Hand-over after my visit to the customer, a brand that sells building kits online to families with children of eight and up.

They want a kit that builds a toy excavator driven by a jet of water. The child pumps it up by hand at a launcher, presses a button, and it shoots off across the floor. The arm is posed by hand and carries nothing. Volume is 50,000 kits a year.

What they need:
- A run of 5 m on a hard floor.
- No more than 60 pump strokes, and never over 150 N on the pump. Release takes one finger, 15 N at most.
- A child who keeps on pumping mustn't be able to burst anything.
- Tap water only. It will be put away wet.
- Parked with its arm down, the vehicle fits their storage crate: 360 mm long, 175 mm wide, 210 mm high.
- The whole kit weighs at most 650 g dry. Hoses aside, nothing in the box is longer than 200 mm.
- EN 71 toy rules.

It must join the sets that families already own: 10 mm square bars on a 10 mm grid, 7.8 mm round holes, pegs 5 mm long, cross-shaped axles 7.5 mm across with 2 mm arms, module 1 gears and 6.3 mm chain. The kit must also bring gears, sprockets and chain for the child's own builds, and this model should carry them all so that none look left over.

Returns worry them most: leaks, cracked parts and models that won't go together. Children build it without tools and take it apart again. Anything that has to be watertight should reach them hard to get wrong.

They'll pay 16 euros for the boxed kit. Our own shop makes it: plastics and rubber moulding, with some blowing. Remember that we have no unscrewing moulds, and that we blow bottles from plain tube only.

---

**What has to move, and what can stay behind**

The run decides most of this, so I start with mass. Pump, reservoir and hoses come to about 125 g by my estimate. On board, they would add a quarter to a charged vehicle of about 520 g, so they stay on the floor with the launcher. The vehicle carries only a bottle, a nozzle and what makes it an excavator.

Water alone pushes feebly. A 355 ml bottle that takes 188 ml of water squeezes its air to 167 ml, which is 355/167 = 2.1 bar absolute, or only 1.1 bar of gauge pressure. So the child pumps one measure of water and then air, up to 3.4 bar. Through a 2.2 mm nozzle (3.8 mm²) that gives 2 × 0.34 × 3.8 = 2.6 N, half the vehicle's weight. A 3 mm nozzle would give 4.8 N, nearly all of the weight, for about half as long. I prefer the longer, gentler push.

**Where the bottle lies**

The bottle is 61 mm across and 173 mm long. Lying level, half full, its water stands at the height of the mouth's middle, and air reaches the nozzle as soon as the acceleration fades. Upright on a cap 80 mm above the floor, it would reach 247 mm, and the crate allows 210. So I tilt it 33 degrees, mouth down and back. Its highest point is then 186 mm up, and only a pool about 4 mm deep stays behind the neck. The nozzle is bent by the same 33 degrees, so the jet leaves level, 73 mm above the floor.

**A chassis from the grid**

A chassis moulded in one piece would be stiff, but it would need its own large mould and be useless for other builds. At 16 euros I want few moulds that work hard. One 150 × 50 mm ABS frame serves four times: two make the chassis sides and two the launcher's tower. One acetal pin serves 18 times, and a 19th is parked in the tower as a spare. The sides stand 50 mm apart, tied by a square frame, a short rod and the bottle's cap, which is itself 50 mm wide.

All bars are ABS, drafted 0.6 degrees both ways from the middle. Pegs and pins are thin tubes of 7.6 mm in the 7.8 mm holes, and only three small ribs, 7.96 mm over their crests, grip. A solid peg with that interference would depend on every hole being exact. The tube springs between its ribs, which is what lets a child build and unbuild.

The axles are acetal crosses that run straight in the ABS holes with 0.3 mm of play. The rear pair of wheels carries at most 5.1 N, or 2.6 N a side, 41 mm outside the frame's middle. That is 105 N·mm on a section modulus of about 20 mm³, or 5 MPa, where acetal yields at about 60. Acetal slides well on ABS under so light a load, so no bearings are needed.

Gears, sprockets and wheels share one 14 mm hub. Outside the 70 mm chassis and a 1 mm gap I can stack three a side: 70 + 2 × (1 + 42) = 156 mm. A fourth would make 184 mm, over the crate's 175. The gears mesh with nothing, and each chain is a closed ring round one sprocket. They ride along because the customer wants them aboard.

At the front, pulleys with bought O-rings make 59 mm wheels. The rear tyres are 67 mm, pressed in natural rubber, so the nose dips 1.9 degrees.

**The arm**

The boom turns loosely on its shaft and rests on the square frame, 37 degrees above the chassis. It can be lifted 35 degrees, to the bottle, but falls back when let go. The elbow is one pin, tight in both rods. I estimate 0.12 N·m of friction against 0.03 N·m of weight, so the stick should stay where it is put.

**Pumping with a child's weight**

The bore is set by the hand. Limiting pressure to 5 bar, an 18 mm bore needs 0.5 × 254 = 127 N. A 20 mm bore needs 157 N, over the limit. A 15 mm bore would be easy to push, but moves 30% less a stroke and would need about 70 strokes. With 18 mm and a 74 mm stroke I get 19 ml: ten strokes of water, then by my estimate about forty of air, since the air left under the piston expands again and cuts what each stroke delivers.

A child won't watch a gauge, so the piston contains a relief valve: a 6 mm rubber ball on a 90 degree seat, touching it on a 4.24 mm circle. Its spring presses with 0.4 × 14.1 = 5.6 N, so it opens at 4 bar and spills past the rod. A very quick stroke may still raise about 5 bar, and I size everything for that. The hose is rated at 6 bar.

Barrel and foot are one polycarbonate moulding, which leaves no joint there to leak. At 5 bar its 1.5 mm wall sees 0.5 × 9/1.5 = 3 MPa, a twentieth of polycarbonate's yield stress; the ports and their glue are left to the burst test. The bore is reamed parallel, since a drafted one would change the piston ring's squeeze along the stroke. Each port has a 4 mm rubber ball as its check valve. Balls and stainless springs are shut in and the fittings glued at the factory, so no child can lose or misplace them. Four pegs under the foot let the child plug the pump into the launcher's base plate; the model shows it unplugged, beside the plate. A plate of 80 × 120 mm would have room for it only next to the tower, with 6 mm for the fingers round the 37.5 mm knob and 1 mm of plate past the foot. So the plate is 170 × 120 mm and takes the pump behind the tower, with three free rows between their pegs. Its middle is then 45 mm from the tower, which leaves the fingers 45 − 37.5/2 = 26 mm, and the plate reaches at least 55 mm past it to the back and sides. The outlet sits high enough for its nut to clear the plate by 0.4 mm.

**Bottle and threads**

Blown from plain tube, the PET bottle is drawn 1.2 mm thick all over. That is heavy, but gives only 0.5 × 29.3/1.2 = 12 MPa at 5 bar, about a quarter of PET's yield stress. A tube thins where it is blown widest, though, so the barrel's wall has to be measured, and the tube made thicker if it falls short. Its mouth seals on a flat rubber washer against the nozzle's flange. The pressure pulls on the cap with 0.5 × 415 = 208 N.

An internal thread normally wants an unscrewing mould, which we don't have. So the cap's thread is six short lugs and each hose nut's is three, with a window behind every lug through which the tool forms its back. The windows pass outside the sealing seat.

**Holding on and letting go**

At 3.4 bar, pressure pushes the nozzle out of its 6.7 mm socket with 12 N. Friction alone could hold that only by gripping so hard that the launch suffers. So a soft, greased O-ring seals, and a latch plate holds a 9.6 mm collar on the nozzle. Plate and button are one acetal moulding. Pressed 4 mm, its 11.2 mm slot clears the collar by at least 0.8 mm. The spring takes 4 N at full stroke, and friction on the plate's two faces about 0.25 × 12 × 2 = 6 N, so 10 N in all. At 5 bar the nozzle pushes with 0.5 × 35.3 = 18 N, and the button takes about 13 N of the 15 allowed. On docking, the collar's cone pushes the latch aside by itself.

Two pins hold the launcher in its tower, 20 mm below the nozzle's axis on one side and 20 mm above it on the other, so neither docking nor launch can turn it.

**Hoses and building order**

One bought soft PVC hose, 6 × 4 mm, does everything: 95 mm hangs in the reservoir with a slanted end, 300 mm leads to the pump and 440 mm to the launcher. The pressure hose has a nut at both ends; the suction hose is only pushed on.

The factory assembles pump and launcher, fits the tyres and connects the hoses, since a child could leave a nut loose or a hose half on. The child first closes the tower round the launcher, whose hose leaves through the open back, and plugs it into the base. Next, stick and scoop are pinned together, and nozzle, washer and bottle go into the cap. The chassis closes round the cap, then come nose and cab frames, boom, axles, wheels and chains, and last the stick with its scoop. The pump's collar snaps off, so that the piston ring can be greased.

**Check against the brief**

- Size, arm down: met, 322 × 156 × 186 mm in a crate of 360 × 175 × 210 mm.
- Mass: 598 g dry by estimate, without the valve, the catch and any larger plate of steps 1 and 2; to be weighed with them.
- Longest piece: met, the bottle at 173 mm of the 200 allowed; the pump is 164 mm pushed in.
- Pump force: 127 N at 5 bar, plus the piston ring's friction; to be tested, with very quick strokes too.
- Strokes: about 50, to be tested.
- Release: about 10 N, or 13 N at 5 bar, to be tested with a dry ring too.
- 5 m run: to be tested.
- Overpumping: relief valve fitted; bottle, cap and pump to be burst-tested.
- Put away wet: met, with stainless springs and otherwise only plastic and rubber.
- Grid, gears and chain: met in the sizes drawn, with 10 mm bars and grid, 7.8 mm holes, 5 mm pegs, 7.5 mm axles with 2 mm arms, module 1 and 6.3 mm chain; the grip in the families' own sets is to be tested.
- Posing by hand: met by estimate for the stick; missed for the boom, which stays only where it rests (step 4).
- Building and taking apart without tools: to be tested.
- Cracked parts: not shown; bars and hubs to be tested after long spells pressed together.
- Watertight joints: missed for nozzle and washer, which the child puts into the cap and can lose or leave out (step 3). The bottle is left to the child too, who can screw it in too loosely; to be tested. Pump, launcher and hoses arrive assembled; to be tested for leaks.
- EN 71: missed as long as a push can tip the pump and nothing lets the pressure off (steps 1 and 2); the rest to be tested.
- Price: not costed; material, bought parts, labour, box and the moulds' share at 50,000 kits a year have to be added up against the 16 euros before release. The repeated frame and pin, the lugged threads and the plain blown bottle serve it.

Two weak spots could hurt a child and have to go. The pump tips easily if it isn't plugged in or held, and there is no valve to let the pressure off short of a launch. Others stay open. There is no gauge, and the customer has to be asked whether counting strokes will do. Cap, scoop teeth and converters each sit on one axis and can be twisted against their grip, so a rough hand can put them out of line. The cap aims the nozzle, so a stop for it on the chassis has to be worked out before release; whether the others may twist is for the customer to say.

Like the cap's stop, these changes aren't in the model that follows yet, and all four hold up its release too:

1. Put a valve on the launcher with which a child can empty the bottle while the vehicle stays latched. It adds a place that can leak.
2. Hold the pump's foot on the base plate with a catch, since a slanting push can pull the pegs out. The catch, and whether the plate reaches far enough beyond the pump, have to be tested with slanting pushes of 150 N, the most the brief allows. If it doesn't, the plate can still grow to 200 mm in length, which adds 70 × 30/170 = 12 g. It can't grow to 200 mm both ways: that adds 70 × (200 × 200)/(170 × 120) − 70 = 67 g and brings the kit to 665 g, over the 650 allowed.
3. Let the factory fit the nozzle and washer in the cap too, held so that they stay there when the bottle comes out. What holds them has to be worked out. The child then only screws in the bottle.
4. Give the boom a joint that grips, as the elbow has. With the stick stretched forward, the arm's 0.35 N hang about 150 mm in front of the shaft, which makes 0.05 N·m, so a pin with the elbow's estimated 0.12 N·m would do. But the shaft of the small sprockets runs where that pin would sit, and where each of them goes has to be worked out.

design.py (build123d, millimetres) builds the pieces and their assembly, and ends with product, the parts list, where each made piece names the folder of its shop programs. Its other words: bodies: what moves as one, the first standing still; joins: how the copies of a body hold; joints: a tree, each at 0 in the pose drawn; stops: copies that meet at the end of a range; springs: their two ends; order: each copy with the way it comes from, and how far; show: about six seconds of the product at work; in_place: wound, tied or threaded where it sits; yearly: how many are made in a year; spec: the ratings, loads, sizes and flows of such a product; turn: leaves its place by turning; drives: what moves each axis; tools: tool points with their payload. Part 1 of 3:

FILE: design.py
"""Water-jet excavator from a snap-together kit, docked at its launcher, with hand pump and reservoir."""

from math import acos, asin, atan2, copysign, cos, degrees, hypot, pi, radians, sin, sqrt, tan

from build123d import *


# The building system: square bars on a grid, joined by pegs and pins
PITCH = 10
HALF = PITCH / 2
DRAFT, DEEP_DRAFT = 0.6, 1
HOLE_D = 7.8
HOLE_LAND, HOLE_FLARE = 2.4, 0.05  # straight to each side of the middle, then drafted
MOUTH_D, MOUTH_DEPTH, SOCKET_MOUTH = 8.5, 0.6, 0.3
LEAD_IN = 0.4
SOCKET_DEPTH = 8
PEG_PLAY, HUB_PLAY = 0.2, 0.1  # the plain faces of pegs, pins and hubs stand clear
RIB_GRIP, GRIP_RIB_WIDTH, GRIP_RIB_RAMP = 0.16, 0.6, 0.8  # only their ribs grip; the thin tube of a peg or pin springs between its three
PEG_D, PEG_LENGTH, PEG_BORE = HOLE_D - PEG_PLAY, 5, 5.6
PIN_LENGTH, PIN_BORE, PIN_FLANGE_D, PIN_FLANGE = 15, 5.8, 8.3, 0.6  # the kit's lever lifts a pin by this flange
CORE_OUT = [(-1.6, 3.95), (1.6, 3.95), (0, 1.6)]  # the triangle between two holes
CORE_OUT_DEPTH = 7
RECESS_DEPTH, RECESS_WIDTH, RECESS_TUBE_D = 2.4, 7.8, 9.8
FRAME_WIDTH = 5 * PITCH
RAIL_Y = FRAME_WIDTH / 2 - HALF
LONG_FRAME, SHORT_FRAME, SQUARE_FRAME = 15 * PITCH, 10 * PITCH, 5 * PITCH
LONG_ROD, STICK_ROD, SHORT_ROD = 15 * PITCH, 11 * PITCH, 5 * PITCH
CURVE_R, CURVE_STRAIGHT, CURVE_ANGLE, CURVE_MIDDLE, CURVE_FLAT, CURVE_WALL = 17, 3, 90, 225, 0.6, 1.1
CURVE_SOCKET, CURVE_EYE_D, CURVE_TUBE_D, CURVE_TUBE, CURVE_NECK_D = 7.6, 4, 9.6, 7.3, 9
CURVE_DRILLED, CURVE_COUNTERSINK, DRILL_POINT = 7.4, 8.9, 118  # the middle socket is drilled, since slides can't be drawn at 45 degrees to each other
CORNER_POCKET = [(4, 4), (2.7, 4), (4, 2.7)]
CONVERTER_PLATE = 2
BASE_X, BASE_Y, BASE_HEIGHT = 17 * PITCH, 12 * PITCH, 8  # long enough for the pump behind the tower
BASE_RELIEF, BASE_FOOT_X, BASE_FOOT_Y = 2, 13 * PITCH, 6 * PITCH
BASE_DIAMOND, BASE_CORE_DEPTH, BASE_LAND = 3, 4.5, 1.6

# Axles and what sits on them
AXLE_D, AXLE_ARM = 7.5, 2
WHEEL_AXLE, UPPER_AXLE = 150, 100
COLLAR_D, COLLAR_WIDTH, COLLAR_FROM_END = 8.2, 1, 14
LOCK_D, LOCK_WIDTH, LOCK_MOUTH = 12, 6, 5.2
LOCK_GRIP, LOCK_BITE, LOCK_RIDGE = 0.06, 0.2, 1.4
HUB_D, HUB_LENGTH, HUB_CORE_D, HUB_CORE_R = 12.6, 14, 1.7, 4.2
HUB_RECESS_D, HUB_RECESS = 10.3, 0.8
HUB_RIB = 2.8
WEB, RIB = 2, 1.4
CRANK_HOLE_D, CRANK_BOSS_D = 3.6, 6.4
BOSS_GRID = 2 * PITCH
TYRE_D, TYRE_WIDTH, TYRE_BORE = 67, 14, 48
TYRE_SHOULDER, TYRE_LIP = 2.5, 1.5
TREAD_COUNT, TREAD_NOTCH = 30, (2.2, 3, 4.4)  # deep, wide, along the axle
WHEEL_DISC, WHEEL_RIB_HEIGHT, WHEEL_CRANK_R, RIM_WIDTH, RIM_DEPTH = 2.4, 2.9, 19.4, 4.6, 2.8
TONGUE_WIDTH, TONGUE_DEPTH, TYRE_STRETCH = 2, 1.4, 1  # the tyre's tongue lies in a groove of the rim
PULLEY_D, PULLEY_WIDTH, PULLEY_DISH_D, PULLEY_CRANK_R, PULLEY_Z = 53.4, 6.4, 43.4, 19.5, 10
RING_BORE, RING_CORD, RING_STRETCH = 50, 4.5, 2  # the bore as it sits on the pulley
GEAR_TEETH, GEAR_MODULE, PRESSURE_ANGLE, BACKLASH = 40, 1, 20, 0.15
GEAR_Z, GEAR_SPUR, GEAR_BEVEL, GEAR_TAPER = 2.5, 3, 5.5, 0.8
GEAR_BACK_DISH_D, GEAR_FRONT_DISH_D, GEAR_CRANK_R = 33, 27, 10.5
CHAIN_PITCH = 6.3
SMALL_TEETH, MEDIUM_TEETH, LARGE_TEETH = 10, 20, 30
SPROCKET_Z, TOOTH_WIDTH, TOOTH_RISE, TOOTH_THICK, SPROCKET_RIM = 8, 3.4, 2.2, 2.2, 6
LINK_WIDTH, LINK_HEIGHT, LINK_WINDOW, LINK_CHEEK = 11, 3.4, 4.8, 7.6
LINK_BAR_D, LINK_STUB_D, LINK_THROAT, LINK_PLAY = 3, 1.5, 1.15, 0.2

# Bottle, cap and nozzle; heights along the bottle count from the middle of the cap
BOTTLE_D, BOTTLE_WALL = 61, 1.2  # blown from a plain parison, not from a preform, so the barrel is as thick as the neck
BOTTLE_MOUTH, BOTTLE_SHOULDER, BOTTLE_BELLY, BOTTLE_DOME, BOTTLE_END = -6, 18.5, 52, 138, 166
BOTTLE_PANEL_D, BOTTLE_STEP, BOTTLE_CROWN, BOTTLE_PIP_D = 21, 0.3, 1.3, 4
NECK_RING_D, NECK_RING_WIDTH, NECK_RINGS = 27.8, 1.6, (9, 13.6)
NECK_D, NECK_BORE, NECK_THREAD_D, NECK_PITCH, NECK_THREAD_Z = 24.2, 21.7, 27.4, 2.7, -5.2  # root, bore, crest and pitch of the PCO 1881 bottle finish
CAP_LUGS, CAP_LUG_SPAN = range(330, 690, 60), 44  # degrees along the helix; one turn in six lengths, since no core can be unscrewed
CAP_WALL, CAP_BOSS_D, CAP_LIP, CAP_OPENING = 1.8, 33, 4.5, 20.6
FLANGE_D, FLANGE_THICK, PILOT_PLAY = 25.2, 2, 0.2  # flange and washer lie in one pilot bore of the cap
WASHER_D, WASHER_BORE, WASHER_THICK, WASHER_SQUEEZE = FLANGE_D, 15, 1.5, 0.3
NOZZLE_BEND, NOZZLE_TILT = 33, 14  # it is tilted to pass through the cap
KEY_FLAT, KEY_WIDTH, KEY_HEIGHT = 11.2, 7, 0.9  # a flat under the flange keeps the jet pointing straight back
FLANGE_TOP = BOTTLE_MOUTH - WASHER_THICK + WASHER_SQUEEZE
FLANGE_SEAT = FLANGE_TOP - FLANGE_THICK
FUNNEL_D, FUNNEL_BORE, FUNNEL_END = 17, 13.2, 7
NOZZLE_ROOT_D, NOZZLE_SHANK_D, NOZZLE_TIP_D = 8.4, 7.6, 6.5
THROAT_D, JET_D = 4, 2.2
NOZZLE_RING_BORE, NOZZLE_RING_CORD = 4, 1.5
NOZZLE_SQUEEZE, NOZZLE_GROOVE_WIDTH = 0.18, 2  # more than the mouldings scatter; the ring is soft and greased, so that 1 bar pushes the nozzle out
CATCH_D, CATCH_LAND, CATCH_RAMP = 9.6, 0.5, 2.7  # the latch holds this collar, and rests outside the O-ring
NOZZLE_CATCH, NOZZLE_GROOVE, NOZZLE_DEPTH = 6.3, 10.9, 15  # behind the launcher's front

# Launcher
LAUNCHER_WALL, BAY_WIDTH = 1.5, 29.2
TURRET_WIDTH, TURRET_TOP, TURRET_FILLET = 14, 43, 5
BUTTON_D, BUTTON_HEIGHT, BUTTON_STROKE = 20, 3.8, 4
LATCH_THICK, LATCH_WIDTH, LATCH_STEM, LATCH_FOOT, LATCH_TAIL, LATCH_TAIL_WIDTH = 2, 16, 8, -8, 8, 3.4
LATCH_SLOT, LATCH_BEVEL, SLIDE_PLAY = 11.2, 45, 0.2  # the freed collar passes this slot and the cover's hole clear of their edges
BUTTON_SPRING_D, BUTTON_SPRING_WIRE, BUTTON_SPRING_COILS, BUTTON_SPRING_FREE = 5, 0.45, 10, 22
DOCK_BORE, DOCK_D, DOCK_FLANGE_D, DOCK_LENGTH = 6.7, 11, 13.4, 16.8
DOCK_CONE_D, DOCK_MOUTH_D, DOCK_LEAD_IN = 10, 7.5, 1.1
DOCK_OVERRUN = 0.2  # the nozzle goes so far past its place, so that the latch rises behind the collar even when it lies against the socket
DOCK_FLOOR = NOZZLE_DEPTH + DOCK_OVERRUN
DIRECTOR_HEIGHT, WELD_GAP, COVER_STOP = 0.4, 0.15, 3  # the cover's 90 degree ridges melt until it lands on four stops
BAY_END = FRAME_WIDTH / 2 - LAUNCHER_WALL
LATCH_FACE = LATCH_THICK / 2 + SLIDE_PLAY
GUIDE_Y = LATCH_WIDTH / 2 + SLIDE_PLAY + RIB / 2

# Hoses and their fittings
HOSE_D, HOSE_BORE = 6, 4
SPIGOT_D, SPIGOT_LENGTH, SPIGOT_BORE = 4.4, 8, 2.2
BULB_D, BULB_LENGTH, BULB_SPIGOT = 5, 2.4, 5  # on the spigots of pump and launcher
NUT_ROOT_D, NUT_THREAD_D, NUT_PITCH, NUT_THREAD_LENGTH, NUT_THREAD_Z = 7.6, 9.2, 2, 6, 0.1
NUT_LUGS, NUT_LUG_SPAN = (240, 360, 480), 86  # one turn in three lengths behind windows
NUT_D, NUT_LENGTH, NUT_BORE, NUT_RIBS = 12, 11, 5.8, 14
NUT_PINCH = 0.7  # what the nut's cone leaves of the hose's wall on the bulb
GLUE_GAP = 0.2  # for a gap-filling adhesive

# Moulded threads: the diameters between which the flanks bear, and the pitch
NECK_THREAD, NUT_THREAD = (FLANGE_D, NECK_THREAD_D, NECK_PITCH), (NUT_ROOT_D, NUT_THREAD_D, NUT_PITCH)
THREAD_FROM, THREAD_TO, THREAD_FLANK, THREAD_PLAY = 180, 900, 0.3, 0.2

# Pump; heights count from the floor
BARREL_D, BARREL_BORE, BARREL_FROM, BARREL_TO = 21, 18, 35, 123
BARREL_MOUTH_D, BARREL_LEAD_IN = 19, 1.8  # 15 degrees, for the piston's ring
BARREL_DRILL_D, REAMER_SHORT = 17.75, 0.5  # the bore's draft is drilled and reamed out
FOOT_SIDE, FOOT_TOP, FOOT_WALL, CHAMBER_D, CHAMBER_FLOOR = 28, 18, 1.4, 15.4, 7
INLET_Z, OUTLET_Z, PORT_D, PORT_BORE, PORT_END = 24.5, 12, 11.4, 8.6, 17.8  # the outlet's nut clears the base plate when the pump is plugged in
FITTING_FLANGE_D, FITTING_FLANGE = 9.8, 2
BALL_D, BALL_LIFT, BALL_ROOM_D, SEAT_BORE = 4, 1.2, 5.4, 2.6
SEAT_BOSS_D, SEAT_BOSS = 5, 1.2  # holds the outlet's seat clear of the glue
WELL_D, WELL_DEPTH, WELL_FUNNEL, BYPASS_WIDTH, PORT_FLOOR = 3.4, 3, 0.6, 1.6, 12.2
WELL_GRIP, WELL_GRIP_DEPTH = 0.06, 0.8  # the well's foot holds the spring's end coil
VALVE_SPRING_D, VALVE_SPRING_WIRE, VALVE_SPRING_COILS, VALVE_SPRING_FREE = 3.1, 0.16, 6, 4.8  # opens at 0.06 bar
PUMP_COLLAR_D, PUMP_COLLAR_SKIRT, PUMP_COLLAR_LID, PUMP_COLLAR_HOLE = 23.6, 10, 1.6, 3.6
COLLAR_STUD_D, COLLAR_STUD = 3.3, 0.7  # the collar snaps over two studs, and comes off to grease the ring
PISTON_Z, PISTON_LENGTH, PISTON_D, PISTON_CORE_D = 47, 28, 17.6, 14.6
PISTON_NOSE, PISTON_NOSE_D, PISTON_FINS_D = 14, 11.2, 13.4
PISTON_LAND, PISTON_SLANT, PISTON_GROOVE, PISTON_BORE, PISTON_SEAT = 1.8, 0.15, 2.9, 11, 8
PISTON_RING_BORE, PISTON_RING_CORD = 14.5, 2  # 15% squeeze, greased
ROD_D, ROD_ARM, ROD_LENGTH, ROD_TURN = 15, 3, 96, 35
KNOB_DISCS, KNOB_DISC, KNOB_PITCH, KNOB_CORE_D = (31, 35.5, 37.5, 35.5, 31), 2.3, 4.2, 28

# Safety valve in the piston's nose: it spills past the rod and out of the collar
WORKING_BAR, SAFETY_BAR, PEAK_BAR = 3.4, 4, 5  # a full charge; the valve opens; it passes a whole stroke in a quarter of a second
SAFETY_BALL_D, SAFETY_BORE, SAFETY_ROOM_D, SAFETY_LIFT, SAFETY_PIN_D = 6, 3.8, 7.6, 2, 3.4
SAFETY_SPRING_D, SAFETY_SPRING_WIRE, SAFETY_SPRING_COILS, SHEAR_MODULUS = 5, 0.5, 14, 70000

# Reservoir
TANK_D, TANK_HEIGHT, TANK_WALL, TANK_CORNER, TANK_DRAFT = 84, 81, 1.5, 4, 1
TANK_FOOT_D, TANK_FOOT, TANK_RING = 71, 5, 2.2
TANK_RIM, TANK_NIB, TANK_NIB_FLAT, TANK_NIB_SPAN, LID_CATCH, LID_RAMP = 2.4, 0.7, 1, 12, 0.5, 1.6  # the lid snaps over three nibs on the rim, ramped both ways
LID_TOP, LID_SKIRT, LID_BLEND = 85.5, 65.5, 0.8
LID_OUTLET, LID_RETURNS = (-7, 0), [(4, -16), (-4, 16)]
LID_STUDS, STUD_D = [(16, 10), (8, 17), (-16, -10), (-8, -17)], 3.2

# Where things sit. On the chassis, x counts from the side frames' peg end and z from their underside.
INSIDE_Y = FRAME_WIDTH / 2
OUTSIDE_Y = INSIDE_Y + PITCH
HUB_Y = OUTSIDE_Y + 1
LOWER_ROW, UPPER_ROW = HALF, FRAME_WIDTH - HALF
BULKHEAD_X, FRONT_AXLE_X, BOOM_X, IDLER_X, CROSS_ROD_X, REAR_AXLE_X = 15, 25, 35, 55, 105, 145
CAB_X, CAB_PINS_X = 125, (115, 145)
CAP_PIVOT_Z, HEADLAMP_Z = 35, 35
BOOM_REACH, BOOM_Y, STICK_LEAN = 120, -10, 24.5
BOOM_LIFT, ELBOW_IN, ELBOW_OUT, RUN = 34.8, -23.8, 212.8, 300
SCOOP_FAR_Y, TEETH_Y = 35, (-60, -30, 0, 30)
REAR_TURN, FRONT_TURN, BOOM_SHAFT_TURN = 8, 12, -35
TOWER_X, BASE_FROM = 42, (-20, -65)  # the base's corner, from the tower's front
LAUNCHER_Z, SPARE_PIN_Z = BASE_HEIGHT + 65, BASE_HEIGHT + 15
LAUNCHER_PINS_Z = (LAUNCHER_Z - RAIL_Y, LAUNCHER_Z + RAIL_Y)  # the near pin is in the lowest socket; the far one is in the top socket, so that the launcher can't turn
PUMP_AT, PUMP_TURN = (247, 10), -152
TANK_AT = (236, 73)
SUCTION_WAY = [(221, 68, 129), (187, 60, 147), (167, 42, 128), (168, 3, 83), (189, -29, 34), (204, -20, 24)]
PRESSURE_WAY = [(194, -18, 14), (186, -21, 33), (228, -1, 84), (227, -3, 121), (212, -8, 135), (162, -18, 135), (151, 36, 64), (100, 23, 61)]
DIP_WAY = [(227, 74, 45), (230, 64, 19), (233, 40, 11)]

# Worked out from the above
FRONT_TYRE_D = RING_BORE + 2 * RING_CORD
NOSE_DIP = degrees(asin((TYRE_D - FRONT_TYRE_D) / 2 / (REAR_AXLE_X - FRONT_AXLE_X)))
CAP_CENTRE_X = RAIL_Y * sin(radians(NOZZLE_BEND)) - (CAP_PIVOT_Z - LOWER_ROW) * sin(radians(NOSE_DIP))
CAP_CENTRE_Z = TYRE_D / 2 + (CAP_PIVOT_Z - LOWER_ROW) * cos(radians(NOSE_DIP)) + RAIL_Y * cos(radians(NOZZLE_BEND))
BEND_TO_CAP = (CAP_CENTRE_Z - LAUNCHER_Z) / sin(radians(NOZZLE_BEND))
BEND_X = CAP_CENTRE_X + BEND_TO_CAP * cos(radians(NOZZLE_BEND))
BEND_TO_LAUNCHER = TOWER_X - BEND_X
SLOPE, DEEP_SLOPE, POINT_SLOPE = tan(radians(DRAFT)), tan(radians(DEEP_DRAFT)), 1 / tan(radians(DRILL_POINT / 2))
BOOM_REST = (BOOM_X - BULKHEAD_X - HALF, HALF * (1 - SLOPE))  # the square frame's edge, from the boom shaft
BOOM_RISE = degrees(atan2(BOOM_REST[1], BOOM_REST[0]) + asin(HALF / hypot(*BOOM_REST)))
BALL_ON_SEAT = BALL_D / 2 * sqrt(2)  # from the tip of the 90 degree seat
BALL_ON_WELL = sqrt(BALL_D**2 - WELL_D**2) / 2
BALL_ON_SPRING = sqrt(BALL_D**2 - (VALVE_SPRING_D - 2 * VALVE_SPRING_WIRE) ** 2) / 2
VALVE_SPRING_LENGTH = WELL_DEPTH + BALL_ON_WELL + BALL_LIFT - BALL_ON_SPRING
INLET_WELL = PORT_FLOOR - WELL_FUNNEL
INLET_BALL = INLET_WELL + BALL_ON_WELL + BALL_LIFT
OUTLET_BALL = PORT_FLOOR + SEAT_BOSS + BALL_ON_SEAT - WELL_D / 2
OUTLET_WELL = OUTLET_BALL + BALL_LIFT + BALL_ON_WELL
SAFETY_BALL = SAFETY_BALL_D / 2 * sqrt(2)  # the seat's tip lies in the face of the piston's nose
SAFETY_SPRING_Z = SAFETY_BALL + sqrt(SAFETY_BALL_D**2 - (SAFETY_SPRING_D - 2 * SAFETY_SPRING_WIRE) ** 2) / 2
SAFETY_SPRING_LENGTH = PISTON_LENGTH - PISTON_SEAT - SAFETY_SPRING_Z
SAFETY_SPRING_RATE = SHEAR_MODULUS * SAFETY_SPRING_WIRE**4 / (8 * (SAFETY_SPRING_D - SAFETY_SPRING_WIRE) ** 3 * SAFETY_SPRING_COILS)
SAFETY_SPRING_FREE = SAFETY_SPRING_LENGTH + SAFETY_BAR / 10 * pi * SAFETY_BALL_D**2 / 8 / SAFETY_SPRING_RATE
BUTTON_SPRING_LENGTH = BAY_END + LATCH_FOOT
NOZZLE_GROOVE_D = DOCK_BORE - 2 * NOZZLE_RING_CORD * (1 - NOZZLE_SQUEEZE)
CAP_LUG_Z = NECK_THREAD_Z + (NECK_PITCH - THREAD_PLAY) / 2  # each lug lies against the flank that the load presses
NUT_LUG_Z = NUT_THREAD_Z + (NUT_PITCH + THREAD_PLAY) / 2 - LEAD_IN

CUT = Mode.SUBTRACT
UP = (Align.CENTER, Align.CENTER, Align.MIN)
FROM_END = (Align.MIN, Align.CENTER)


# Features that many pieces share


def facing(origin, z_dir, x_dir=None):
    return Location(Plane(origin, x_dir=x_dir, z_dir=z_dir))


def polar(radius, angle):
    return radius * cos(radians(angle)), radius * sin(radians(angle))


def grid(length):
    """The hole positions along a bar."""
    return list(range(int(HALF), int(length), PITCH))


ACROSS = [x - FRAME_WIDTH / 2 for x in grid(FRAME_WIDTH)]


def end_places(x, ys, way):
    return [facing((x, y, 0), (way, 0, 0), (0, 1, 0)) for y in ys]


def side_places(xs, y, way):
    return [facing((x, y, 0), (0, way, 0), (1, 0, 0)) for x in xs]


def outline(points, plane=Plane.XY):
    with BuildSketch(plane) as sketch:
        Polygon(*points, align=None)
        if sketch.face().normal_at().Z < 0:
            Polygon(*points[::-1], align=None, mode=Mode.REPLACE)
    return sketch.sketch


def turned(points, mode=Mode.ADD):
    """Revolves (radius, z) points about z."""
    revolve(outline(points, Plane.XZ), Axis.Z, mode=mode)


def slab(sketch):
    """One pitch thick, drafted both ways from the parting line in its middle."""
    extrude(sketch, amount=HALF, taper=DRAFT)
    mirror(about=Plane.XY)


def bar(length, width=PITCH):
    with BuildSketch() as plan:
        Rectangle(length, width, align=FROM_END)
    slab(plan.sketch)


def hole_end(face, land):
    """The (radius, z) profile of a hole from the end of its land out through its mouth."""
    r, floor = HOLE_D / 2, face - MOUTH_DEPTH
    return [(r, land), (r + HOLE_FLARE, floor), (MOUTH_D / 2 - HOLE_FLARE, floor), (MOUTH_D / 2, face), (0, face)]


def drill(profile, places):
    with Locations(*places):
        add(revolve(outline(profile, Plane.XZ), Axis.Z, mode=Mode.PRIVATE), mode=CUT)


def through_holes(places):
    upper = hole_end(HALF, HOLE_LAND)
    drill(upper + [(r, -z) for r, z in upper[::-1]], places)


def sockets(places, depth=SOCKET_DEPTH, floor_chamfer=0):
    r = HOLE_D / 2
    floor = [(r - floor_chamfer, -depth), (r, floor_chamfer - depth)] if floor_chamfer else [(r, -depth)]
    drill([(0, -depth), *floor, (r, -SOCKET_MOUTH - LEAD_IN / 2), (r + LEAD_IN / 4, -SOCKET_MOUTH), (MOUTH_D / 2, -SOCKET_MOUTH), (MOUTH_D / 2, LEAD_IN), (0, LEAD_IN)], places)


def grip_ribs(face_d, crest_d, low, high, count):
    """Ribs that stand on a round face, inward or outward, with sloping flanks and ramped ends."""
    crest, way = crest_d / 2, copysign(1, crest_d - face_d)
    foot = face_d / 2 - way * 2 * HOLE_FLARE
    with BuildPart(mode=Mode.PRIVATE) as rib:
        revolve(outline([(foot, low), (crest, low + GRIP_RIB_RAMP), (crest, high - GRIP_RIB_RAMP), (foot, high)], Plane.XZ.rotated((0, 0, -45))), Axis.Z, 90)
        ridge_line = crest + way * GRIP_RIB_WIDTH / 2
        extrude(outline([(ridge_line, 0), (ridge_line - way, 1), (ridge_line - way, -1)]), amount=2 * PITCH, both=True, mode=Mode.INTERSECT)
    return [Rot(0, 0, a) * rib.part for a in range(0, 360, 360 // count)]


def peg_ribs(low, high):
    return grip_ribs(PEG_D, HOLE_D + RIB_GRIP, low, high, 3)


def pegs(places, cored=PEG_LENGTH):
    ribs = peg_ribs(0, PEG_LENGTH - LEAD_IN)
    with Locations(*places):
        add(ribs)
        with Locations((0, 0, -LEAD_IN)):
            Cylinder(PEG_D / 2, PEG_LENGTH, align=UP)
        with Locations((0, 0, PEG_LENGTH - LEAD_IN)):
            Cone(PEG_D / 2, PEG_D / 2 - LEAD_IN, LEAD_IN, align=UP)
        with Locations((0, 0, PEG_LENGTH - cored)):
            Cone(PEG_BORE / 2 - cored * SLOPE, PEG_BORE / 2, cored, align=UP, mode=CUT)


def pockets(shape, places, depth):
    """Drafted pockets of one shape, sunk against the z of each place."""
    pocket = extrude(Plane.XY.rotated((0, 180, 0)) * shape, amount=depth, taper=DRAFT, mode=Mode.PRIVATE)
    with Locations(*places):
        add(pocket, mode=CUT)


def core_outs(webs):
    """Two triangular pockets in each web (x, y, direction of the bar) between neighbouring holes."""
    pockets(outline(CORE_OUT), [Location((x, y, HALF), turn + side) for x, y, turn in webs for side in (0, 180)], CORE_OUT_DEPTH)


def frame(length):
    bar(length, FRAME_WIDTH)
    with BuildSketch() as window:
        Rectangle(length - 2 * PITCH + PITCH * SLOPE, FRAME_WIDTH - 2 * PITCH + PITCH * SLOPE)
    pockets(window.sketch, [Pos(length / 2, 0, HALF), Pos(length / 2, 0, -HALF) * Rot(180, 0, 0)], HALF)


def rail_holes(xs):
    through_holes([(x, y) for x in xs for y in (-RAIL_Y, RAIL_Y)])
    core_outs([(x + HALF, y, 0) for x in xs[:-1] for y in (-RAIL_Y, RAIL_Y)])


def plain_rod(length):
    bar(length)
    through_holes([(x, 0) for x in grid(length)])
    core_outs([(x + HALF, 0, 0) for x in grid(length)[:-1]])
    sockets(end_places(length, [0], 1))


def dual_rod(length):
    """Holes in two directions by turns, a peg at one end and a socket at the other."""
    bar(length)
    through_holes([(x, 0) for x in grid(length)[::2]])
    through_holes(side_places(grid(length)[1::2], 0, 1))
    pegs(end_places(0, [0], -1))
    sockets(end_places(length, [0], 1))


def recesses(place, shape):
    """Cores a bar out on both faces, round the tube of the cross hole at place."""
    with BuildPart(mode=Mode.PRIVATE) as recess:
        extrude(Plane.XY.offset(HALF - RECESS_DEPTH) * shape, amount=RECESS_DEPTH)
        with Locations(place):
            Cylinder(RECESS_TUBE_D / 2, 2 * PITCH, mode=CUT)
        mirror(about=Plane.XY)
    add(recess.part, mode=CUT)


def converter():
    """A cube beside a plate whose peg plugs into a bar."""
    with BuildSketch() as plan:
        with Locations((PITCH, 0)):
            Rectangle(PITCH, PITCH)
    extrude(plan.sketch, amount=PITCH, taper=DRAFT)
    with Locations((HALF, 0, -CONVERTER_PLATE)):
        Box(2 * PITCH, PITCH, CONVERTER_PLATE, align=UP)
    pegs([Pos()])


def corner_pockets(place):
    with Locations(*[place * Pos(side * 3.2, -5.2, 0) for side in (-1, 1)]):
        Box(1.6, 1.6, 2 * RECESS_DEPTH, mode=CUT)


def cross(across, arm):
    with BuildSketch() as section:
        Rectangle(2 * across, arm)
        Rectangle(arm, 2 * across)
        Circle(across / 2, mode=Mode.INTERSECT)
    return section.sketch


def axle(length):
    extrude(cross(AXLE_D, AXLE_ARM), amount=length)
    r = AXLE_D / 2
    for z, way in ((0, 1), (length, -1)):
        turned([(r - 2 * LEAD_IN, z - way * LEAD_IN), (r + LEAD_IN, z - way * LEAD_IN), (r + LEAD_IN, z + way * 2 * LEAD_IN)], CUT)


def hub(parting, recessed=False):
    """The hub that wheels, gears and sprockets share; its cross bore carries the torque, and four short ribs hold it on the axle."""
    r = HUB_D / 2
    low, high = r - parting * DEEP_SLOPE, r - (HUB_LENGTH - parting) * DEEP_SLOPE
    turned([(0, 0), (low - LEAD_IN, 0), (low, LEAD_IN), (r, parting), (high, HUB_LENGTH - LEAD_IN), (high - LEAD_IN, HUB_LENGTH), (0, HUB_LENGTH)])
    extrude(cross(AXLE_D + HUB_PLAY, AXLE_ARM + HUB_PLAY), amount=HUB_LENGTH, mode=CUT)
    for face, depth in ((Rot(180, 0, 0), parting - HOLE_LAND), (Pos(0, 0, HUB_LENGTH), HUB_LENGTH - parting - HOLE_LAND)):
        flare = HUB_PLAY + 2 * depth * SLOPE + HOLE_FLARE
        pockets(cross(AXLE_D + flare, AXLE_ARM + flare), [face], depth)
    add(grip_ribs(AXLE_D + HUB_PLAY, AXLE_D - RIB_GRIP, parting - HUB_RIB / 2, parting + HUB_RIB / 2, 4))
    waist = HUB_CORE_D / 2
    drill([(0, 0), (waist + parting * SLOPE, 0), (waist, parting), (waist + (HUB_LENGTH - parting) * SLOPE, HUB_LENGTH), (0, HUB_LENGTH)], [polar(HUB_CORE_R, a) for a in range(45, 360, 90)])
    if recessed:
        with Locations((0, 0, HUB_LENGTH)):
            Cone(HUB_RECESS_D / 2 - HOLE_FLARE, HUB_RECESS_D / 2 + HOLE_FLARE, 2 * HUB_RECESS, mode=CUT)


def spokes(count, radius, z, height):
    with Locations((0, 0, z)), PolarLocations(radius / 2, count):
        Box(radius, RIB, height)


def bosses(points, z, height, outer, bore):
    with Locations(*[(x, y, z) for x, y in points]):
        Cylinder(outer / 2, height)
        Cylinder(bore / 2, HUB_LENGTH, mode=CUT)


def toothed(count, flank, round_ends):
    """A wheel's outline from three (radius, half thickness) points up one flank of a tooth."""
    step, angles = 360 / count, [degrees(half / r) for r, half in flank]
    with BuildSketch() as wheel:
        with BuildLine():
            for k in range(count):
                rise, fall, following = ([polar(r, (k + n) * step + way * a) for (r, _), a in zip(flank, angles)] for n, way in ((0, -1), (0, 1), (1, -1)))
                ThreePointArc(*rise)
                ThreePointArc(rise[2], polar(flank[2][0] + round_ends[1], k * step), fall[2])
                ThreePointArc(*fall[::-1])
                ThreePointArc(fall[0], polar(flank[0][0] - round_ends[0], (k + 0.5) * step), following[0])
        make_face()
    return wheel.sketch


def pitch_radius(teeth):
    return CHAIN_PITCH / 2 / sin(pi / teeth)


def rim_radius(teeth):
    return pitch_radius(teeth) * cos(pi / teeth) - LINK_HEIGHT / 2 - LINK_PLAY


def sprocket(teeth):
    r, half = pitch_radius(teeth), TOOTH_WIDTH / 2
    flank = [(r - 0.7, TOOTH_THICK / 2 + 0.3), (r + 0.4, TOOTH_THICK / 2), (r + TOOTH_RISE - 0.5, TOOTH_THICK / 2 - 0.4)]
    extrude(Plane.XY.offset(SPROCKET_Z) * toothed(teeth, flank, (0.9, 0.5)), amount=half, both=True)
    for way in (-1, 1):  # the teeth are pointed to enter the chain
        turned([(r + 0.8, SPROCKET_Z + way * (half + 0.1)), (r + 3, SPROCKET_Z + way * (half + 0.1)), (r + 3, SPROCKET_Z + way * 0.5)], CUT)


def dished_web(teeth, ribs):
    inner = rim_radius(teeth) - RIB
    with Locations((0, 0, SPROCKET_Z)):
        Cylinder(rim_radius(teeth), SPROCKET_RIM)
        Cylinder(inner, SPROCKET_RIM, mode=CUT)
        Cylinder(inner, WEB)
    spokes(ribs, inner + RIB / 2, SPROCKET_Z, SPROCKET_RIM - WEB / 2)
    bosses([(inner - HALF, 0)], SPROCKET_Z, SPROCKET_RIM, CRANK_BOSS_D, CRANK_HOLE_D)


def spigot(z):
    """The profile of a hose spigot that starts at z, out to its tip and into its bore."""
    tip = z + SPIGOT_LENGTH
    return [(SPIGOT_D / 2, z), (SPIGOT_D / 2 - 0.1, tip - 1), (HOSE_BORE / 2 - 0.1, tip), (SPIGOT_BORE / 2, tip)]


def bulb_spigot(z, length):
    """The profile of a spigot with a bulb, whose nose leads the hose on."""
    tip = z + length
    crest = tip - BULB_LENGTH
    return [(SPIGOT_D / 2, z), (SPIGOT_D / 2, crest - LEAD_IN), (BULB_D / 2, crest), (HOSE_BORE / 2 - 0.1, tip), (SPIGOT_BORE / 2, tip)]


def threaded_stub(z):
    """The profile of the core of a hose nut's thread, with the spigot on its end."""
    r, end = NUT_ROOT_D / 2, z + NUT_THREAD_LENGTH
    return [(r, z), (r, end - LEAD_IN), (r - LEAD_IN, end), *bulb_spigot(end, BULB_SPIGOT)]


def sector(inner, outer, first, last):
    with BuildSketch() as ring:
        Circle(outer)
        Circle(inner, mode=CUT)
        Polygon((0, 0), polar(3 * outer, first), polar(3 * outer, last), align=None, mode=Mode.INTERSECT)
    return ring.sketch


def helical(profile, pitch, z, first, last):
    """Sweeps (radius, z) points from one angle to another, along the right-hand helix that has height z at angle 0."""
    with BuildLine(mode=Mode.PRIVATE) as path:
        Helix(pitch, pitch * (last - first) / 360, profile[0][0])
    return Location((0, 0, z + pitch * first / 360), first) * sweep(outline(profile, Plane.XZ), path.line, is_frenet=True, mode=Mode.PRIVATE)


def ridge(thread, foot, crest):
    """The section of a thread's ridge between two radii."""
    root, major, pitch = thread
    low, high = ((pitch - THREAD_PLAY) / 4 - copysign(THREAD_FLANK, crest - foot) * (r - (root + major) / 4) for r in (foot, crest))
    return [(foot, -low), (crest, -high), (crest, high), (foot, low)]


def male_thread(thread, z, core_d):
    _, major, pitch = thread
    return helical(ridge(thread, core_d / 2 - THREAD_PLAY, major / 2), pitch, z, THREAD_FROM, THREAD_TO)


def thread_lugs(thread, z, angles, span):
    """A female thread as lengths of ridge."""
    root, major, pitch = thread
    add([helical(ridge(thread, major / 2 + 3 * THREAD_PLAY, root / 2 + THREAD_PLAY), pitch, z, a - span / 2, a + span / 2) for a in angles])


def lug_windows(thread, z, angles, span, back):
    """The windows, from the back face to the middle of each lug, through which the mould forms its rear flank; they pass outside the seat, which stays a whole ring."""
    root, major, pitch = thread
    windows = []
    for a in angles:
        depth = z + pitch * a / 360 - back
        flare = abs(depth) * DEEP_SLOPE + HOLE_FLARE
        half = span / 2 + degrees(flare / (root / 2))
        shape = sector(root / 2 + THREAD_PLAY - flare, major / 2 + 1.5 * THREAD_PLAY + flare, a - half, a + half)
        windows.append(extrude(Plane.XY.offset(back) * shape, amount=abs(depth), dir=(0, 0, depth), taper=DEEP_DRAFT, mode=Mode.PRIVATE))
    return windows


def spring_well(rim, way):
    """The profile of a valve spring's well, from the edge of its floor out through its funnel; way leads down the well."""
    floor = rim + way * WELL_DEPTH
    grip, r = (VALVE_SPRING_D - WELL_GRIP) / 2, WELL_D / 2
    return [(grip, floor), (grip, floor - way * WELL_GRIP_DEPTH / 2), (r - HOLE_FLARE, floor - way * WELL_GRIP_DEPTH * 1.5), (r, rim), (BALL_ROOM_D / 2, rim - way * (BALL_ROOM_D / 2 - r))]


def valve_plug():
    """The outside of a valve fitting, from the floor of its port to the face of its flange."""
    r, face = (PORT_BORE - GLUE_GAP) / 2, PORT_END + FITTING_FLANGE
    taper = (PORT_END - PORT_FLOOR) * SLOPE
    return [(BALL_ROOM_D / 2 + taper, PORT_FLOOR), (r - LEAD_IN, PORT_FLOOR), (r - taper, PORT_FLOOR + LEAD_IN), (r, PORT_END), (FITTING_FLANGE_D / 2, PORT_END), (FITTING_FLANGE_D / 2, face)]


def side_bar_holes():
    """Cap and launcher: three sockets in each side, and two holes through the face between them."""
    through_holes([(x, y) for x in ACROSS[1::2] for y in (-RAIL_Y, RAIL_Y)])
    sockets([place for way in (-1, 1) for place in side_places(ACROSS[::2], way * FRAME_WIDTH / 2, way)])


def bay_outline(inset):
    with BuildSketch() as bay:
        Rectangle(2 * (BAY_END - inset), BAY_WIDTH - 2 * inset)
        Rectangle(TURRET_TOP, LATCH_STEM + 2 * (SLIDE_PLAY - inset), align=FROM_END)
    return bay.sketch


def rod_section(across):
    """The pump rod's cross; the arm that lies along the mould's pull is drafted."""
    root = ROD_ARM / 2
    tip = root - across * SLOPE
    with BuildSketch() as section:
        Rectangle(2 * across, ROD_ARM)
        Polygon((root, 0), (tip, across), (-tip, across), (-root, 0), (-tip, -across), (tip, -across), align=None)
        Circle(across / 2, mode=Mode.INTERSECT)
    return section.sketch


def bottle_form(start):
    """The bottle's outside as a solid, with its neck from that height."""
    r, neck, top = BOTTLE_D / 2, NECK_D / 2, BOTTLE_END - BOTTLE_STEP + BOTTLE_CROWN
    with BuildPart(mode=Mode.PRIVATE) as form:
        with BuildSketch(Plane.XZ):
            with BuildLine():
                throat, rim, panel = (neck, BOTTLE_SHOULDER), (BOTTLE_PANEL_D / 2, BOTTLE_END), (BOTTLE_PANEL_D / 2 - 0.6, BOTTLE_END - BOTTLE_STEP)
                pip = (BOTTLE_PIP_D / 2, top)
                Line(rim, panel)
                TangentArc(pip, panel, tangent=(1, 0))
                Polyline(pip, (pip[0] - BOTTLE_STEP, top + BOTTLE_STEP), (0, top + BOTTLE_STEP), (0, start), (neck, start), throat)
                TangentArc((r, BOTTLE_BELLY), throat, tangent=(0, -1))
                Line((r, BOTTLE_BELLY), (r, BOTTLE_DOME))
                TangentArc((r, BOTTLE_DOME), rim, tangent=(0, 1))
            make_face()
        revolve(axis=Axis.Z)
        for z in NECK_RINGS:
            root, edge = NECK_RING_WIDTH / 2, NECK_RING_WIDTH / 2 - 0.2
            turned([(0, z - root), (neck, z - root), (NECK_RING_D / 2, z - edge), (NECK_RING_D / 2, z + edge), (neck, z + root), (0, z + root)])
        add(male_thread(NECK_THREAD, NECK_THREAD_Z, NECK_D))
    return form.part


def bottle_room():
    r, neck, top = BOTTLE_D / 2 - BOTTLE_WALL, NECK_BORE / 2, BOTTLE_END - BOTTLE_STEP + BOTTLE_CROWN - BOTTLE_WALL
    with BuildSketch(Plane.XZ) as section:
        with BuildLine():
            throat, rim = (neck, BOTTLE_SHOULDER + BOTTLE_WALL / 2), (BOTTLE_PANEL_D / 2 - BOTTLE_WALL, top - BOTTLE_CROWN + 0.2)
            TangentArc((0, top), rim, tangent=(1, 0))
            Polyline((0, top), (0, BOTTLE_MOUTH), (neck, BOTTLE_MOUTH), throat)
            TangentArc((r, BOTTLE_BELLY), throat, tangent=(0, -1))
            Line((r, BOTTLE_BELLY), (r, BOTTLE_DOME))
            TangentArc((r, BOTTLE_DOME), rim, tangent=(0, 1))
        make_face()
    return section.sketch


def coil(outer, wire, length):
    Cylinder(outer / 2, length, align=UP)
    Cylinder(outer / 2 - wire, length, align=UP, mode=CUT)


def hose(start, way, end=None):
    """Sweeps a hose from the spigot at start through the points of way, onto the spigot at end."""
    ends = [(place.position, (place * Pos(0, 0, SPIGOT_LENGTH + 1)).position) for place in (start, end) if place]
    (root, tip), (last_root, last_tip) = ends[0], ends[-1]
    with BuildLine() as route:
        Line(root, tip)
        if end:
            Spline(tip, *way, last_tip, tangents=(tip - root, last_root - last_tip), tangent_scalars=(1, 1))
            Line(last_tip, last_root)
        else:
            Spline(tip, *way, tangents=(tip - root, Vector(way[-1]) - Vector(way[-2])), tangent_scalars=(1, 1))
    path = route.wire()
    mouths = [Plane(path @ at, z_dir=path % at) for at in (0, 1)]
    rims = [[Wire.make_circle(d / 2, mouth) for d in (HOSE_D, HOSE_BORE)] for mouth in mouths]
    walls = [face for rim in rims[0] for face in Shell.sweep(rim, path).faces()]
    add(Solid(Shell([*walls, *[Face(outer, [inner]) for outer, inner in rims]])).fix())


# Frames, rods and connectors


def make_long_frame():
    with BuildPart() as part:
        frame(LONG_FRAME)
        rail_holes(grid(LONG_FRAME)[1:])
        through_holes([(LONG_FRAME - HALF, y) for y in ACROSS[1:-1]])
        sockets(end_places(LONG_FRAME, ACROSS, 1))
        sockets(end_places(0, ACROSS[1:-1], -1))
        pegs(end_places(0, (-RAIL_Y, RAIL_Y), -1), cored=PEG_LENGTH + SOCKET_DEPTH)
    return part.part


def end_recess(y):
    """A round recess in the short frame's end, down to the tube of the hole behind it."""
    with BuildPart(mode=Mode.PRIVATE) as recess:
        with Locations(*end_places(SHORT_FRAME, [y], 1)):
            Cylinder(HOLE_D / 2, PITCH)
        with Locations((SHORT_FRAME - HALF, y)):
            Cylinder(RECESS_TUBE_D / 2, PITCH, mode=CUT)
    return recess.part


def make_short_frame():
    with BuildPart() as part:
        frame(SHORT_FRAME)
        rail_holes(grid(SHORT_FRAME))
        through_holes([(x, y) for x in (HALF, SHORT_FRAME - HALF) for y in ACROSS[1:-1]])
        sockets(end_places(SHORT_FRAME, (-RAIL_Y, RAIL_Y), 1))
        add([end_recess(y) for y in ACROSS[1:-1]], mode=CUT)
        pegs(end_places(0, (-RAIL_Y, RAIL_Y), -1))
    return part.part


def make_square_frame():
    with BuildPart() as part:
        frame(SQUARE_FRAME)
        rail_holes(grid(SQUARE_FRAME))
        through_holes([(x, y) for x in (HALF, SQUARE_FRAME - HALF) for y in ACROSS[1:-1]])
        core_outs([(x, y + HALF, 90) for x in (HALF, SQUARE_FRAME - HALF) for y in ACROSS[1:-2]])
        sockets(end_places(SQUARE_FRAME, (-RAIL_Y, RAIL_Y), 1))
        pegs(end_places(0, (-RAIL_Y, RAIL_Y), -1))
    return part.part


def make_five_hole_rod():
    with BuildPart() as part:
        plain_rod(SHORT_ROD)
    return part.part


def make_eleven_hole_rod():
    with BuildPart() as part:
        plain_rod(STICK_ROD)
    return part.part


def make_long_rod():
    with BuildPart() as part:
        dual_rod(LONG_ROD)
    return part.part


def make_dual_rod():
    with BuildPart() as part:
        dual_rod(SHORT_ROD)
        for place in side_places(grid(SHORT_ROD)[1::2], 0, 1):
            with BuildSketch(mode=Mode.PRIVATE) as recess:
                with Locations(place.position):
                    Rectangle(PITCH - LEAD_IN, RECESS_WIDTH)
            recesses(place, recess.sketch)
    return part.part


def on_curve(way, back=0):
    """A place that looks out of the curved rod's socket end (-1) or peg end (1), so far behind it."""
    angle = CURVE_MIDDLE + way * CURVE_ANGLE / 2
    along = (*polar(1, angle + way * 90), 0)
    return facing((*polar(CURVE_R, angle), 0), along, (*polar(1, angle), 0)) * Pos(0, 0, CURVE_STRAIGHT - back)


def curve_socket():
    return facing((*polar(CURVE_R + HALF - CURVE_FLAT, CURVE_MIDDLE), 0), (*polar(1, CURVE_MIDDLE), 0), (0, 0, 1))


def curve_plan(inset):
    width = PITCH - 2 * inset
    with BuildSketch() as plan:
        add(sector(CURVE_R - width / 2, CURVE_R + width / 2, CURVE_MIDDLE - CURVE_ANGLE / 2, CURVE_MIDDLE + CURVE_ANGLE / 2))
        for way in (-1, 1):
            with Locations(Location(on_curve(way, CURVE_STRAIGHT / 2).position, CURVE_MIDDLE + way * CURVE_ANGLE / 2)):
                Rectangle(width, CURVE_STRAIGHT)
        with Locations(Location(polar(CURVE_R + width / 2 - CURVE_FLAT, CURVE_MIDDLE), CURVE_MIDDLE)):  # the flat on which it sits
            Rectangle(PITCH, 2 * CURVE_R, align=FROM_END, mode=CUT)
    return plan.sketch


def curved_rod_blank():
    middle, end, hole = curve_socket(), on_curve(-1), on_curve(1, HALF).position
    with BuildPart() as part:
        slab(curve_plan(0))
        with BuildSketch(Plane.XY.offset(-HALF), mode=Mode.PRIVATE) as cored:
            add(curve_plan(CURVE_WALL))
            with Locations(end.position):
                Rectangle(2 * PITCH, 2 * (CURVE_SOCKET + CURVE_WALL), mode=CUT)
            with Locations(hole):
                Circle(RECESS_TUBE_D / 2, mode=CUT)
                Rectangle(2 * PITCH, 2 * PITCH, align=FROM_END, mode=CUT)
        with BuildPart(mode=Mode.PRIVATE) as recess:  # on both faces, round the tubes of the three holes
            extrude(cored.sketch, amount=HALF - CURVE_WALL / 2, dir=(0, 0, 1), taper=DEEP_DRAFT)
            with Locations(middle):
                Cylinder(CURVE_TUBE_D / 2, 2 * CURVE_TUBE, mode=CUT)
                Cylinder(CURVE_NECK_D / 2, 3 * PITCH, mode=CUT)
            mirror(about=Plane.XY)
        add(recess.part, mode=CUT)
        through_holes([hole])
        sockets([end], CURVE_SOCKET, LEAD_IN)
        pockets(outline(CORNER_POCKET), [end * Rot(0, 0, turn) for turn in range(0, 360, 90)], RECESS_DEPTH)
        pegs([on_curve(1)])
    return part.part


def make_curved_rod():
    r, eye, mouth = HOLE_D / 2, CURVE_EYE_D / 2, CURVE_COUNTERSINK / 2
    with BuildPart() as part:
        add(curved_rod_blank())
        floor = [(0, -2 * PITCH), (eye, -2 * PITCH), (eye, -CURVE_DRILLED - (r - eye) * POINT_SLOPE), (r, -CURVE_DRILLED)]
        drill([*floor, (r, r - mouth), (mouth, 0), (0, 0)], [curve_socket()])
    return part.part


def make_end_converter():
    end = end_places(PITCH + HALF, [0], 1)[0] * Pos(0, HALF, 0)
    with BuildPart() as part:
        converter()
        sockets([end])
        corner_pockets(end)
    return part.part


def make_cross_converter():
    with BuildPart() as part:
        converter()
        through_holes([facing((PITCH, 0, HALF), (0, 1, 0))])
        for way in (-1, 1):
            corner_pockets(facing((PITCH, way * HALF, HALF), (0, way, 0), (-way, 0, 0)))
    return part.part


def make_anchor_pin():
    r, end, flange = PEG_D / 2, PIN_LENGTH / 2, PIN_FLANGE / 2
    half = [(PIN_FLANGE_D / 2, flange), (r, flange), (r, end - LEAD_IN / 2), (r - LEAD_IN / 2, end), (PIN_BORE / 2, end)]
    with BuildPart() as part:
        turned([*half, (PIN_BORE / 2 - end * SLOPE, 0), *[(x, -z) for x, z in half[::-1]]])
        add(peg_ribs(LEAD_IN - end, end - LEAD_IN))
    return part.part

def make_base_plate():
    xs, ys = grid(BASE_X), grid(BASE_Y)
    with BuildPart() as part:
        with BuildSketch(Plane.XY.offset(BASE_RELIEF)):
            Rectangle(BASE_X, BASE_Y, align=Align.MIN)
        extrude(amount=BASE_HEIGHT - BASE_RELIEF, taper=DRAFT)
        with Locations((BASE_X / 2, BASE_Y / 2)):
            Box(BASE_FOOT_X, BASE_Y, BASE_RELIEF, align=UP)
            Box(BASE_X, BASE_FOOT_Y, BASE_RELIEF, align=UP)
        drill([(0, 0), (HOLE_D / 2 + HOLE_FLARE, 0), (HOLE_D / 2, BASE_RELIEF), *hole_end(BASE_HEIGHT, BASE_RELIEF + BASE_LAND)], [(x, y) for x in xs for y in ys])
        pockets(outline([polar(BASE_DIAMOND, a) for a in range(0, 360, 90)]), [Pos(x + HALF, y + HALF, BASE_HEIGHT) for x in xs[:-1] for y in ys[:-1]], BASE_CORE_DEPTH)
        edges = [(x + HALF, y, turn) for x in xs[:-1] for y, turn in ((ys[0], 180), (ys[-1], 0))]
        edges += [(x, y + HALF, turn) for y in ys[:-1] for x, turn in ((xs[0], 90), (xs[-1], -90))]
        pockets(outline(CORE_OUT), [Location((x, y, BASE_HEIGHT), turn) for x, y, turn in edges], BASE_CORE_DEPTH)
    return part.part


# Axles, wheels, gears and chain


def make_wheel_axle():
    with BuildPart() as part:
        axle(WHEEL_AXLE)
    return part.part


def make_upper_axle():
    with BuildPart() as part:
        axle(UPPER_AXLE)
        with Locations((0, 0, COLLAR_FROM_END)):
            Cylinder(COLLAR_D / 2, COLLAR_WIDTH, align=UP)
    return part.part


def make_axle_lock():
    with BuildPart() as part:
        Cylinder(LOCK_D / 2, LOCK_WIDTH)
        bore, half = (AXLE_D - LOCK_GRIP) / 2, LOCK_WIDTH / 2
        turned([(0, -half), (bore, -half), (bore, -LOCK_RIDGE / 2), ((AXLE_D - LOCK_BITE) / 2, 0), (bore, LOCK_RIDGE / 2), (bore, half), (0, half)], CUT)  # a ridge bites the axle
        with BuildSketch():
            Polygon((0, -LOCK_MOUTH / 2), (AXLE_D / 2, -LOCK_MOUTH / 2), (LOCK_D, -LOCK_MOUTH), (LOCK_D, LOCK_MOUTH), (AXLE_D / 2, LOCK_MOUTH / 2), (0, LOCK_MOUTH / 2), align=None)
        extrude(amount=half, both=True, mode=CUT)
    return part.part


def make_wheel():
    middle, face, rim = HUB_LENGTH / 2, WHEEL_DISC / 2, (TYRE_BORE + TYRE_STRETCH) / 2
    rib = [(0, middle - face - WHEEL_RIB_HEIGHT), (rim - WEB, middle - RIM_WIDTH / 2), (rim - WEB, middle + RIM_WIDTH / 2), (0, middle + face + WHEEL_RIB_HEIGHT)]
    with BuildPart() as part:
        with Locations((0, 0, middle)):
            Cylinder(rim, RIM_WIDTH)
            Cylinder(rim, TONGUE_WIDTH, mode=CUT)
            Cylinder(rim - RIM_DEPTH, RIM_WIDTH, mode=CUT)
            Cylinder(rim - TONGUE_DEPTH, WHEEL_DISC)
        for turn in range(0, 360, 45):
            extrude(outline(rib, Plane.XZ.rotated((0, 0, turn))), amount=RIB / 2, both=True)
        bosses([(0, WHEEL_CRANK_R)], middle, WHEEL_DISC + 3, CRANK_BOSS_D, CRANK_HOLE_D)
        with Locations((0, 0, middle - face - PEG_LENGTH)), GridLocations(BOSS_GRID, BOSS_GRID, 2, 2):  # peg sockets on the inner side
            Cone(HALF + HOLE_FLARE, HALF + 4 * HOLE_FLARE, PEG_LENGTH, align=UP)
            Cone(HOLE_D / 2 + HOLE_FLARE, HOLE_D / 2 - HOLE_FLARE, PEG_LENGTH, align=UP, mode=CUT)
        hub(middle, recessed=True)
    return part.part


def make_tyre():
    with BuildPart() as part:
        with BuildSketch(Plane.XZ) as section:
            with Locations((TYRE_BORE / 2, 0)):
                Rectangle((TYRE_D - TYRE_BORE) / 2, TYRE_WIDTH, align=FROM_END)
            fillet(section.vertices().group_by(Axis.X)[-1], TYRE_SHOULDER)
            fillet(section.vertices().group_by(Axis.X)[0], TYRE_LIP)
            with Locations((TYRE_BORE / 2, 0)):
                Rectangle(2 * TONGUE_DEPTH, TONGUE_WIDTH)
        revolve(axis=Axis.Z)
        for way, turn in ((1, 0), (-1, 180 / TREAD_COUNT)):
            with Locations((0, 0, way * TYRE_WIDTH / 2)), PolarLocations(TYRE_D / 2, TREAD_COUNT, turn):
                Box(2 * TREAD_NOTCH[0], TREAD_NOTCH[1], 2 * TREAD_NOTCH[2], mode=CUT)
    return part.part


def make_pulley():
    with BuildPart() as part:
        with Locations((0, 0, PULLEY_Z)):
            Cylinder(PULLEY_D / 2, PULLEY_WIDTH)
            Torus((RING_BORE + RING_CORD) / 2, RING_CORD / 2 - LINK_PLAY / 2, mode=CUT)
            Cylinder(PULLEY_DISH_D / 2, PULLEY_WIDTH, mode=CUT)
            Cylinder(PULLEY_DISH_D / 2, WEB)
        bosses([(-PULLEY_CRANK_R, 0), (PULLEY_CRANK_R, 0)], PULLEY_Z, PULLEY_WIDTH, CRANK_BOSS_D, CRANK_HOLE_D)
        hub(PULLEY_Z, recessed=True)
    return part.part


def make_gear():
    r = GEAR_MODULE * GEAR_TEETH / 2
    base = r * cos(radians(PRESSURE_ANGLE))

    def half_tooth(radius):
        here, at_pitch = acos(min(base / radius, 1)), radians(PRESSURE_ANGLE)
        return radius * ((pi * GEAR_MODULE / 2 - BACKLASH) / 2 / r + tan(at_pitch) - at_pitch - tan(here) + here)

    teeth = toothed(GEAR_TEETH, [(radius, half_tooth(radius)) for radius in (r - 1.1 * GEAR_MODULE, r, r + 0.95 * GEAR_MODULE)], (0.15, 0.05))
    shoulder, face = GEAR_Z + GEAR_SPUR, GEAR_Z + GEAR_SPUR + GEAR_BEVEL
    with BuildPart() as part:
        extrude(Plane.XY.offset(GEAR_Z) * teeth, amount=GEAR_SPUR)
        loft([Plane.XY.offset(shoulder) * teeth, Plane.XY.offset(face) * teeth.scale(GEAR_TAPER)], ruled=True)
        turned([(0, GEAR_Z), (GEAR_BACK_DISH_D / 2, GEAR_Z), (GEAR_BACK_DISH_D / 2 - 1, shoulder), (0, shoulder)], CUT)
        turned([(0, shoulder + WEB), (GEAR_FRONT_DISH_D / 2 - 1, shoulder + WEB), (GEAR_FRONT_DISH_D / 2, face), (0, face)], CUT)
        spokes(4, GEAR_BACK_DISH_D / 2, shoulder, 2 * GEAR_SPUR - 1)
        bosses([polar(GEAR_CRANK_R, 45)], shoulder + WEB / 2, 2 * GEAR_SPUR, CRANK_BOSS_D, CRANK_HOLE_D)
        hub(shoulder, recessed=True)
    return part.part


def make_small_sprocket():
    with BuildPart() as part:
        sprocket(SMALL_TEETH)
        hub(SPROCKET_Z)
    return part.part


def make_medium_sprocket():
    with BuildPart() as part:
        sprocket(MEDIUM_TEETH)
        dished_web(MEDIUM_TEETH, 4)
        hub(SPROCKET_Z)
    return part.part


def make_large_sprocket():
    with BuildPart() as part:
        sprocket(LARGE_TEETH)
        dished_web(LARGE_TEETH, 8)
        bosses([polar(BOSS_GRID, a) for a in range(45, 360, 90)], SPROCKET_Z, SPROCKET_RIM, PITCH, HOLE_D)
        hub(SPROCKET_Z)
    return part.part


def make_chain_link():
    """Along x, pins along z, claws open to -y: the stubs at one end snap into the claws of the next link."""
    r, clear = LINK_HEIGHT / 2, LINK_HEIGHT / 2 + LINK_PLAY
    with BuildPart() as part:
        with BuildSketch(Plane.XY.offset(LINK_WINDOW / 2)):  # cheek
            Circle(r)
            Rectangle(CHAIN_PITCH - clear, LINK_HEIGHT, align=FROM_END)
        extrude(amount=(LINK_CHEEK - LINK_WINDOW) / 2)
        with Locations((CHAIN_PITCH / 2, 0, LINK_CHEEK / 2)):
            Box(CHAIN_PITCH - 2 * clear, LINK_HEIGHT, LINK_PLAY, align=UP)
        with BuildSketch(Plane.XY.offset(LINK_WIDTH / 2)):  # claw
            with Locations((clear, 0)):
                Rectangle(CHAIN_PITCH - clear, LINK_HEIGHT, align=FROM_END)
            with Locations((CHAIN_PITCH, 0)):
                Circle(r)
                Circle(LINK_STUB_D / 2 + LINK_PLAY / 4, mode=CUT)
                Rectangle(LINK_THROAT, LINK_HEIGHT, align=(Align.CENTER, Align.MAX), mode=CUT)
        extrude(amount=(LINK_CHEEK - LINK_WIDTH) / 2 + LINK_PLAY)
        mirror(about=Plane.XY)
        Cylinder(LINK_BAR_D / 2, LINK_WINDOW)
        Cylinder(LINK_STUB_D / 2, LINK_WIDTH)
    return part.part


# Bottle, cap and nozzle


def make_bottle():
    with BuildPart() as part:
        add(bottle_form(BOTTLE_MOUTH))
        revolve(bottle_room(), Axis.Z, mode=CUT)
    return part.part


def cap_windows():
    return lug_windows(NECK_THREAD, CAP_LUG_Z, CAP_LUGS, CAP_LUG_SPAN, FLANGE_SEAT - CAP_LIP)
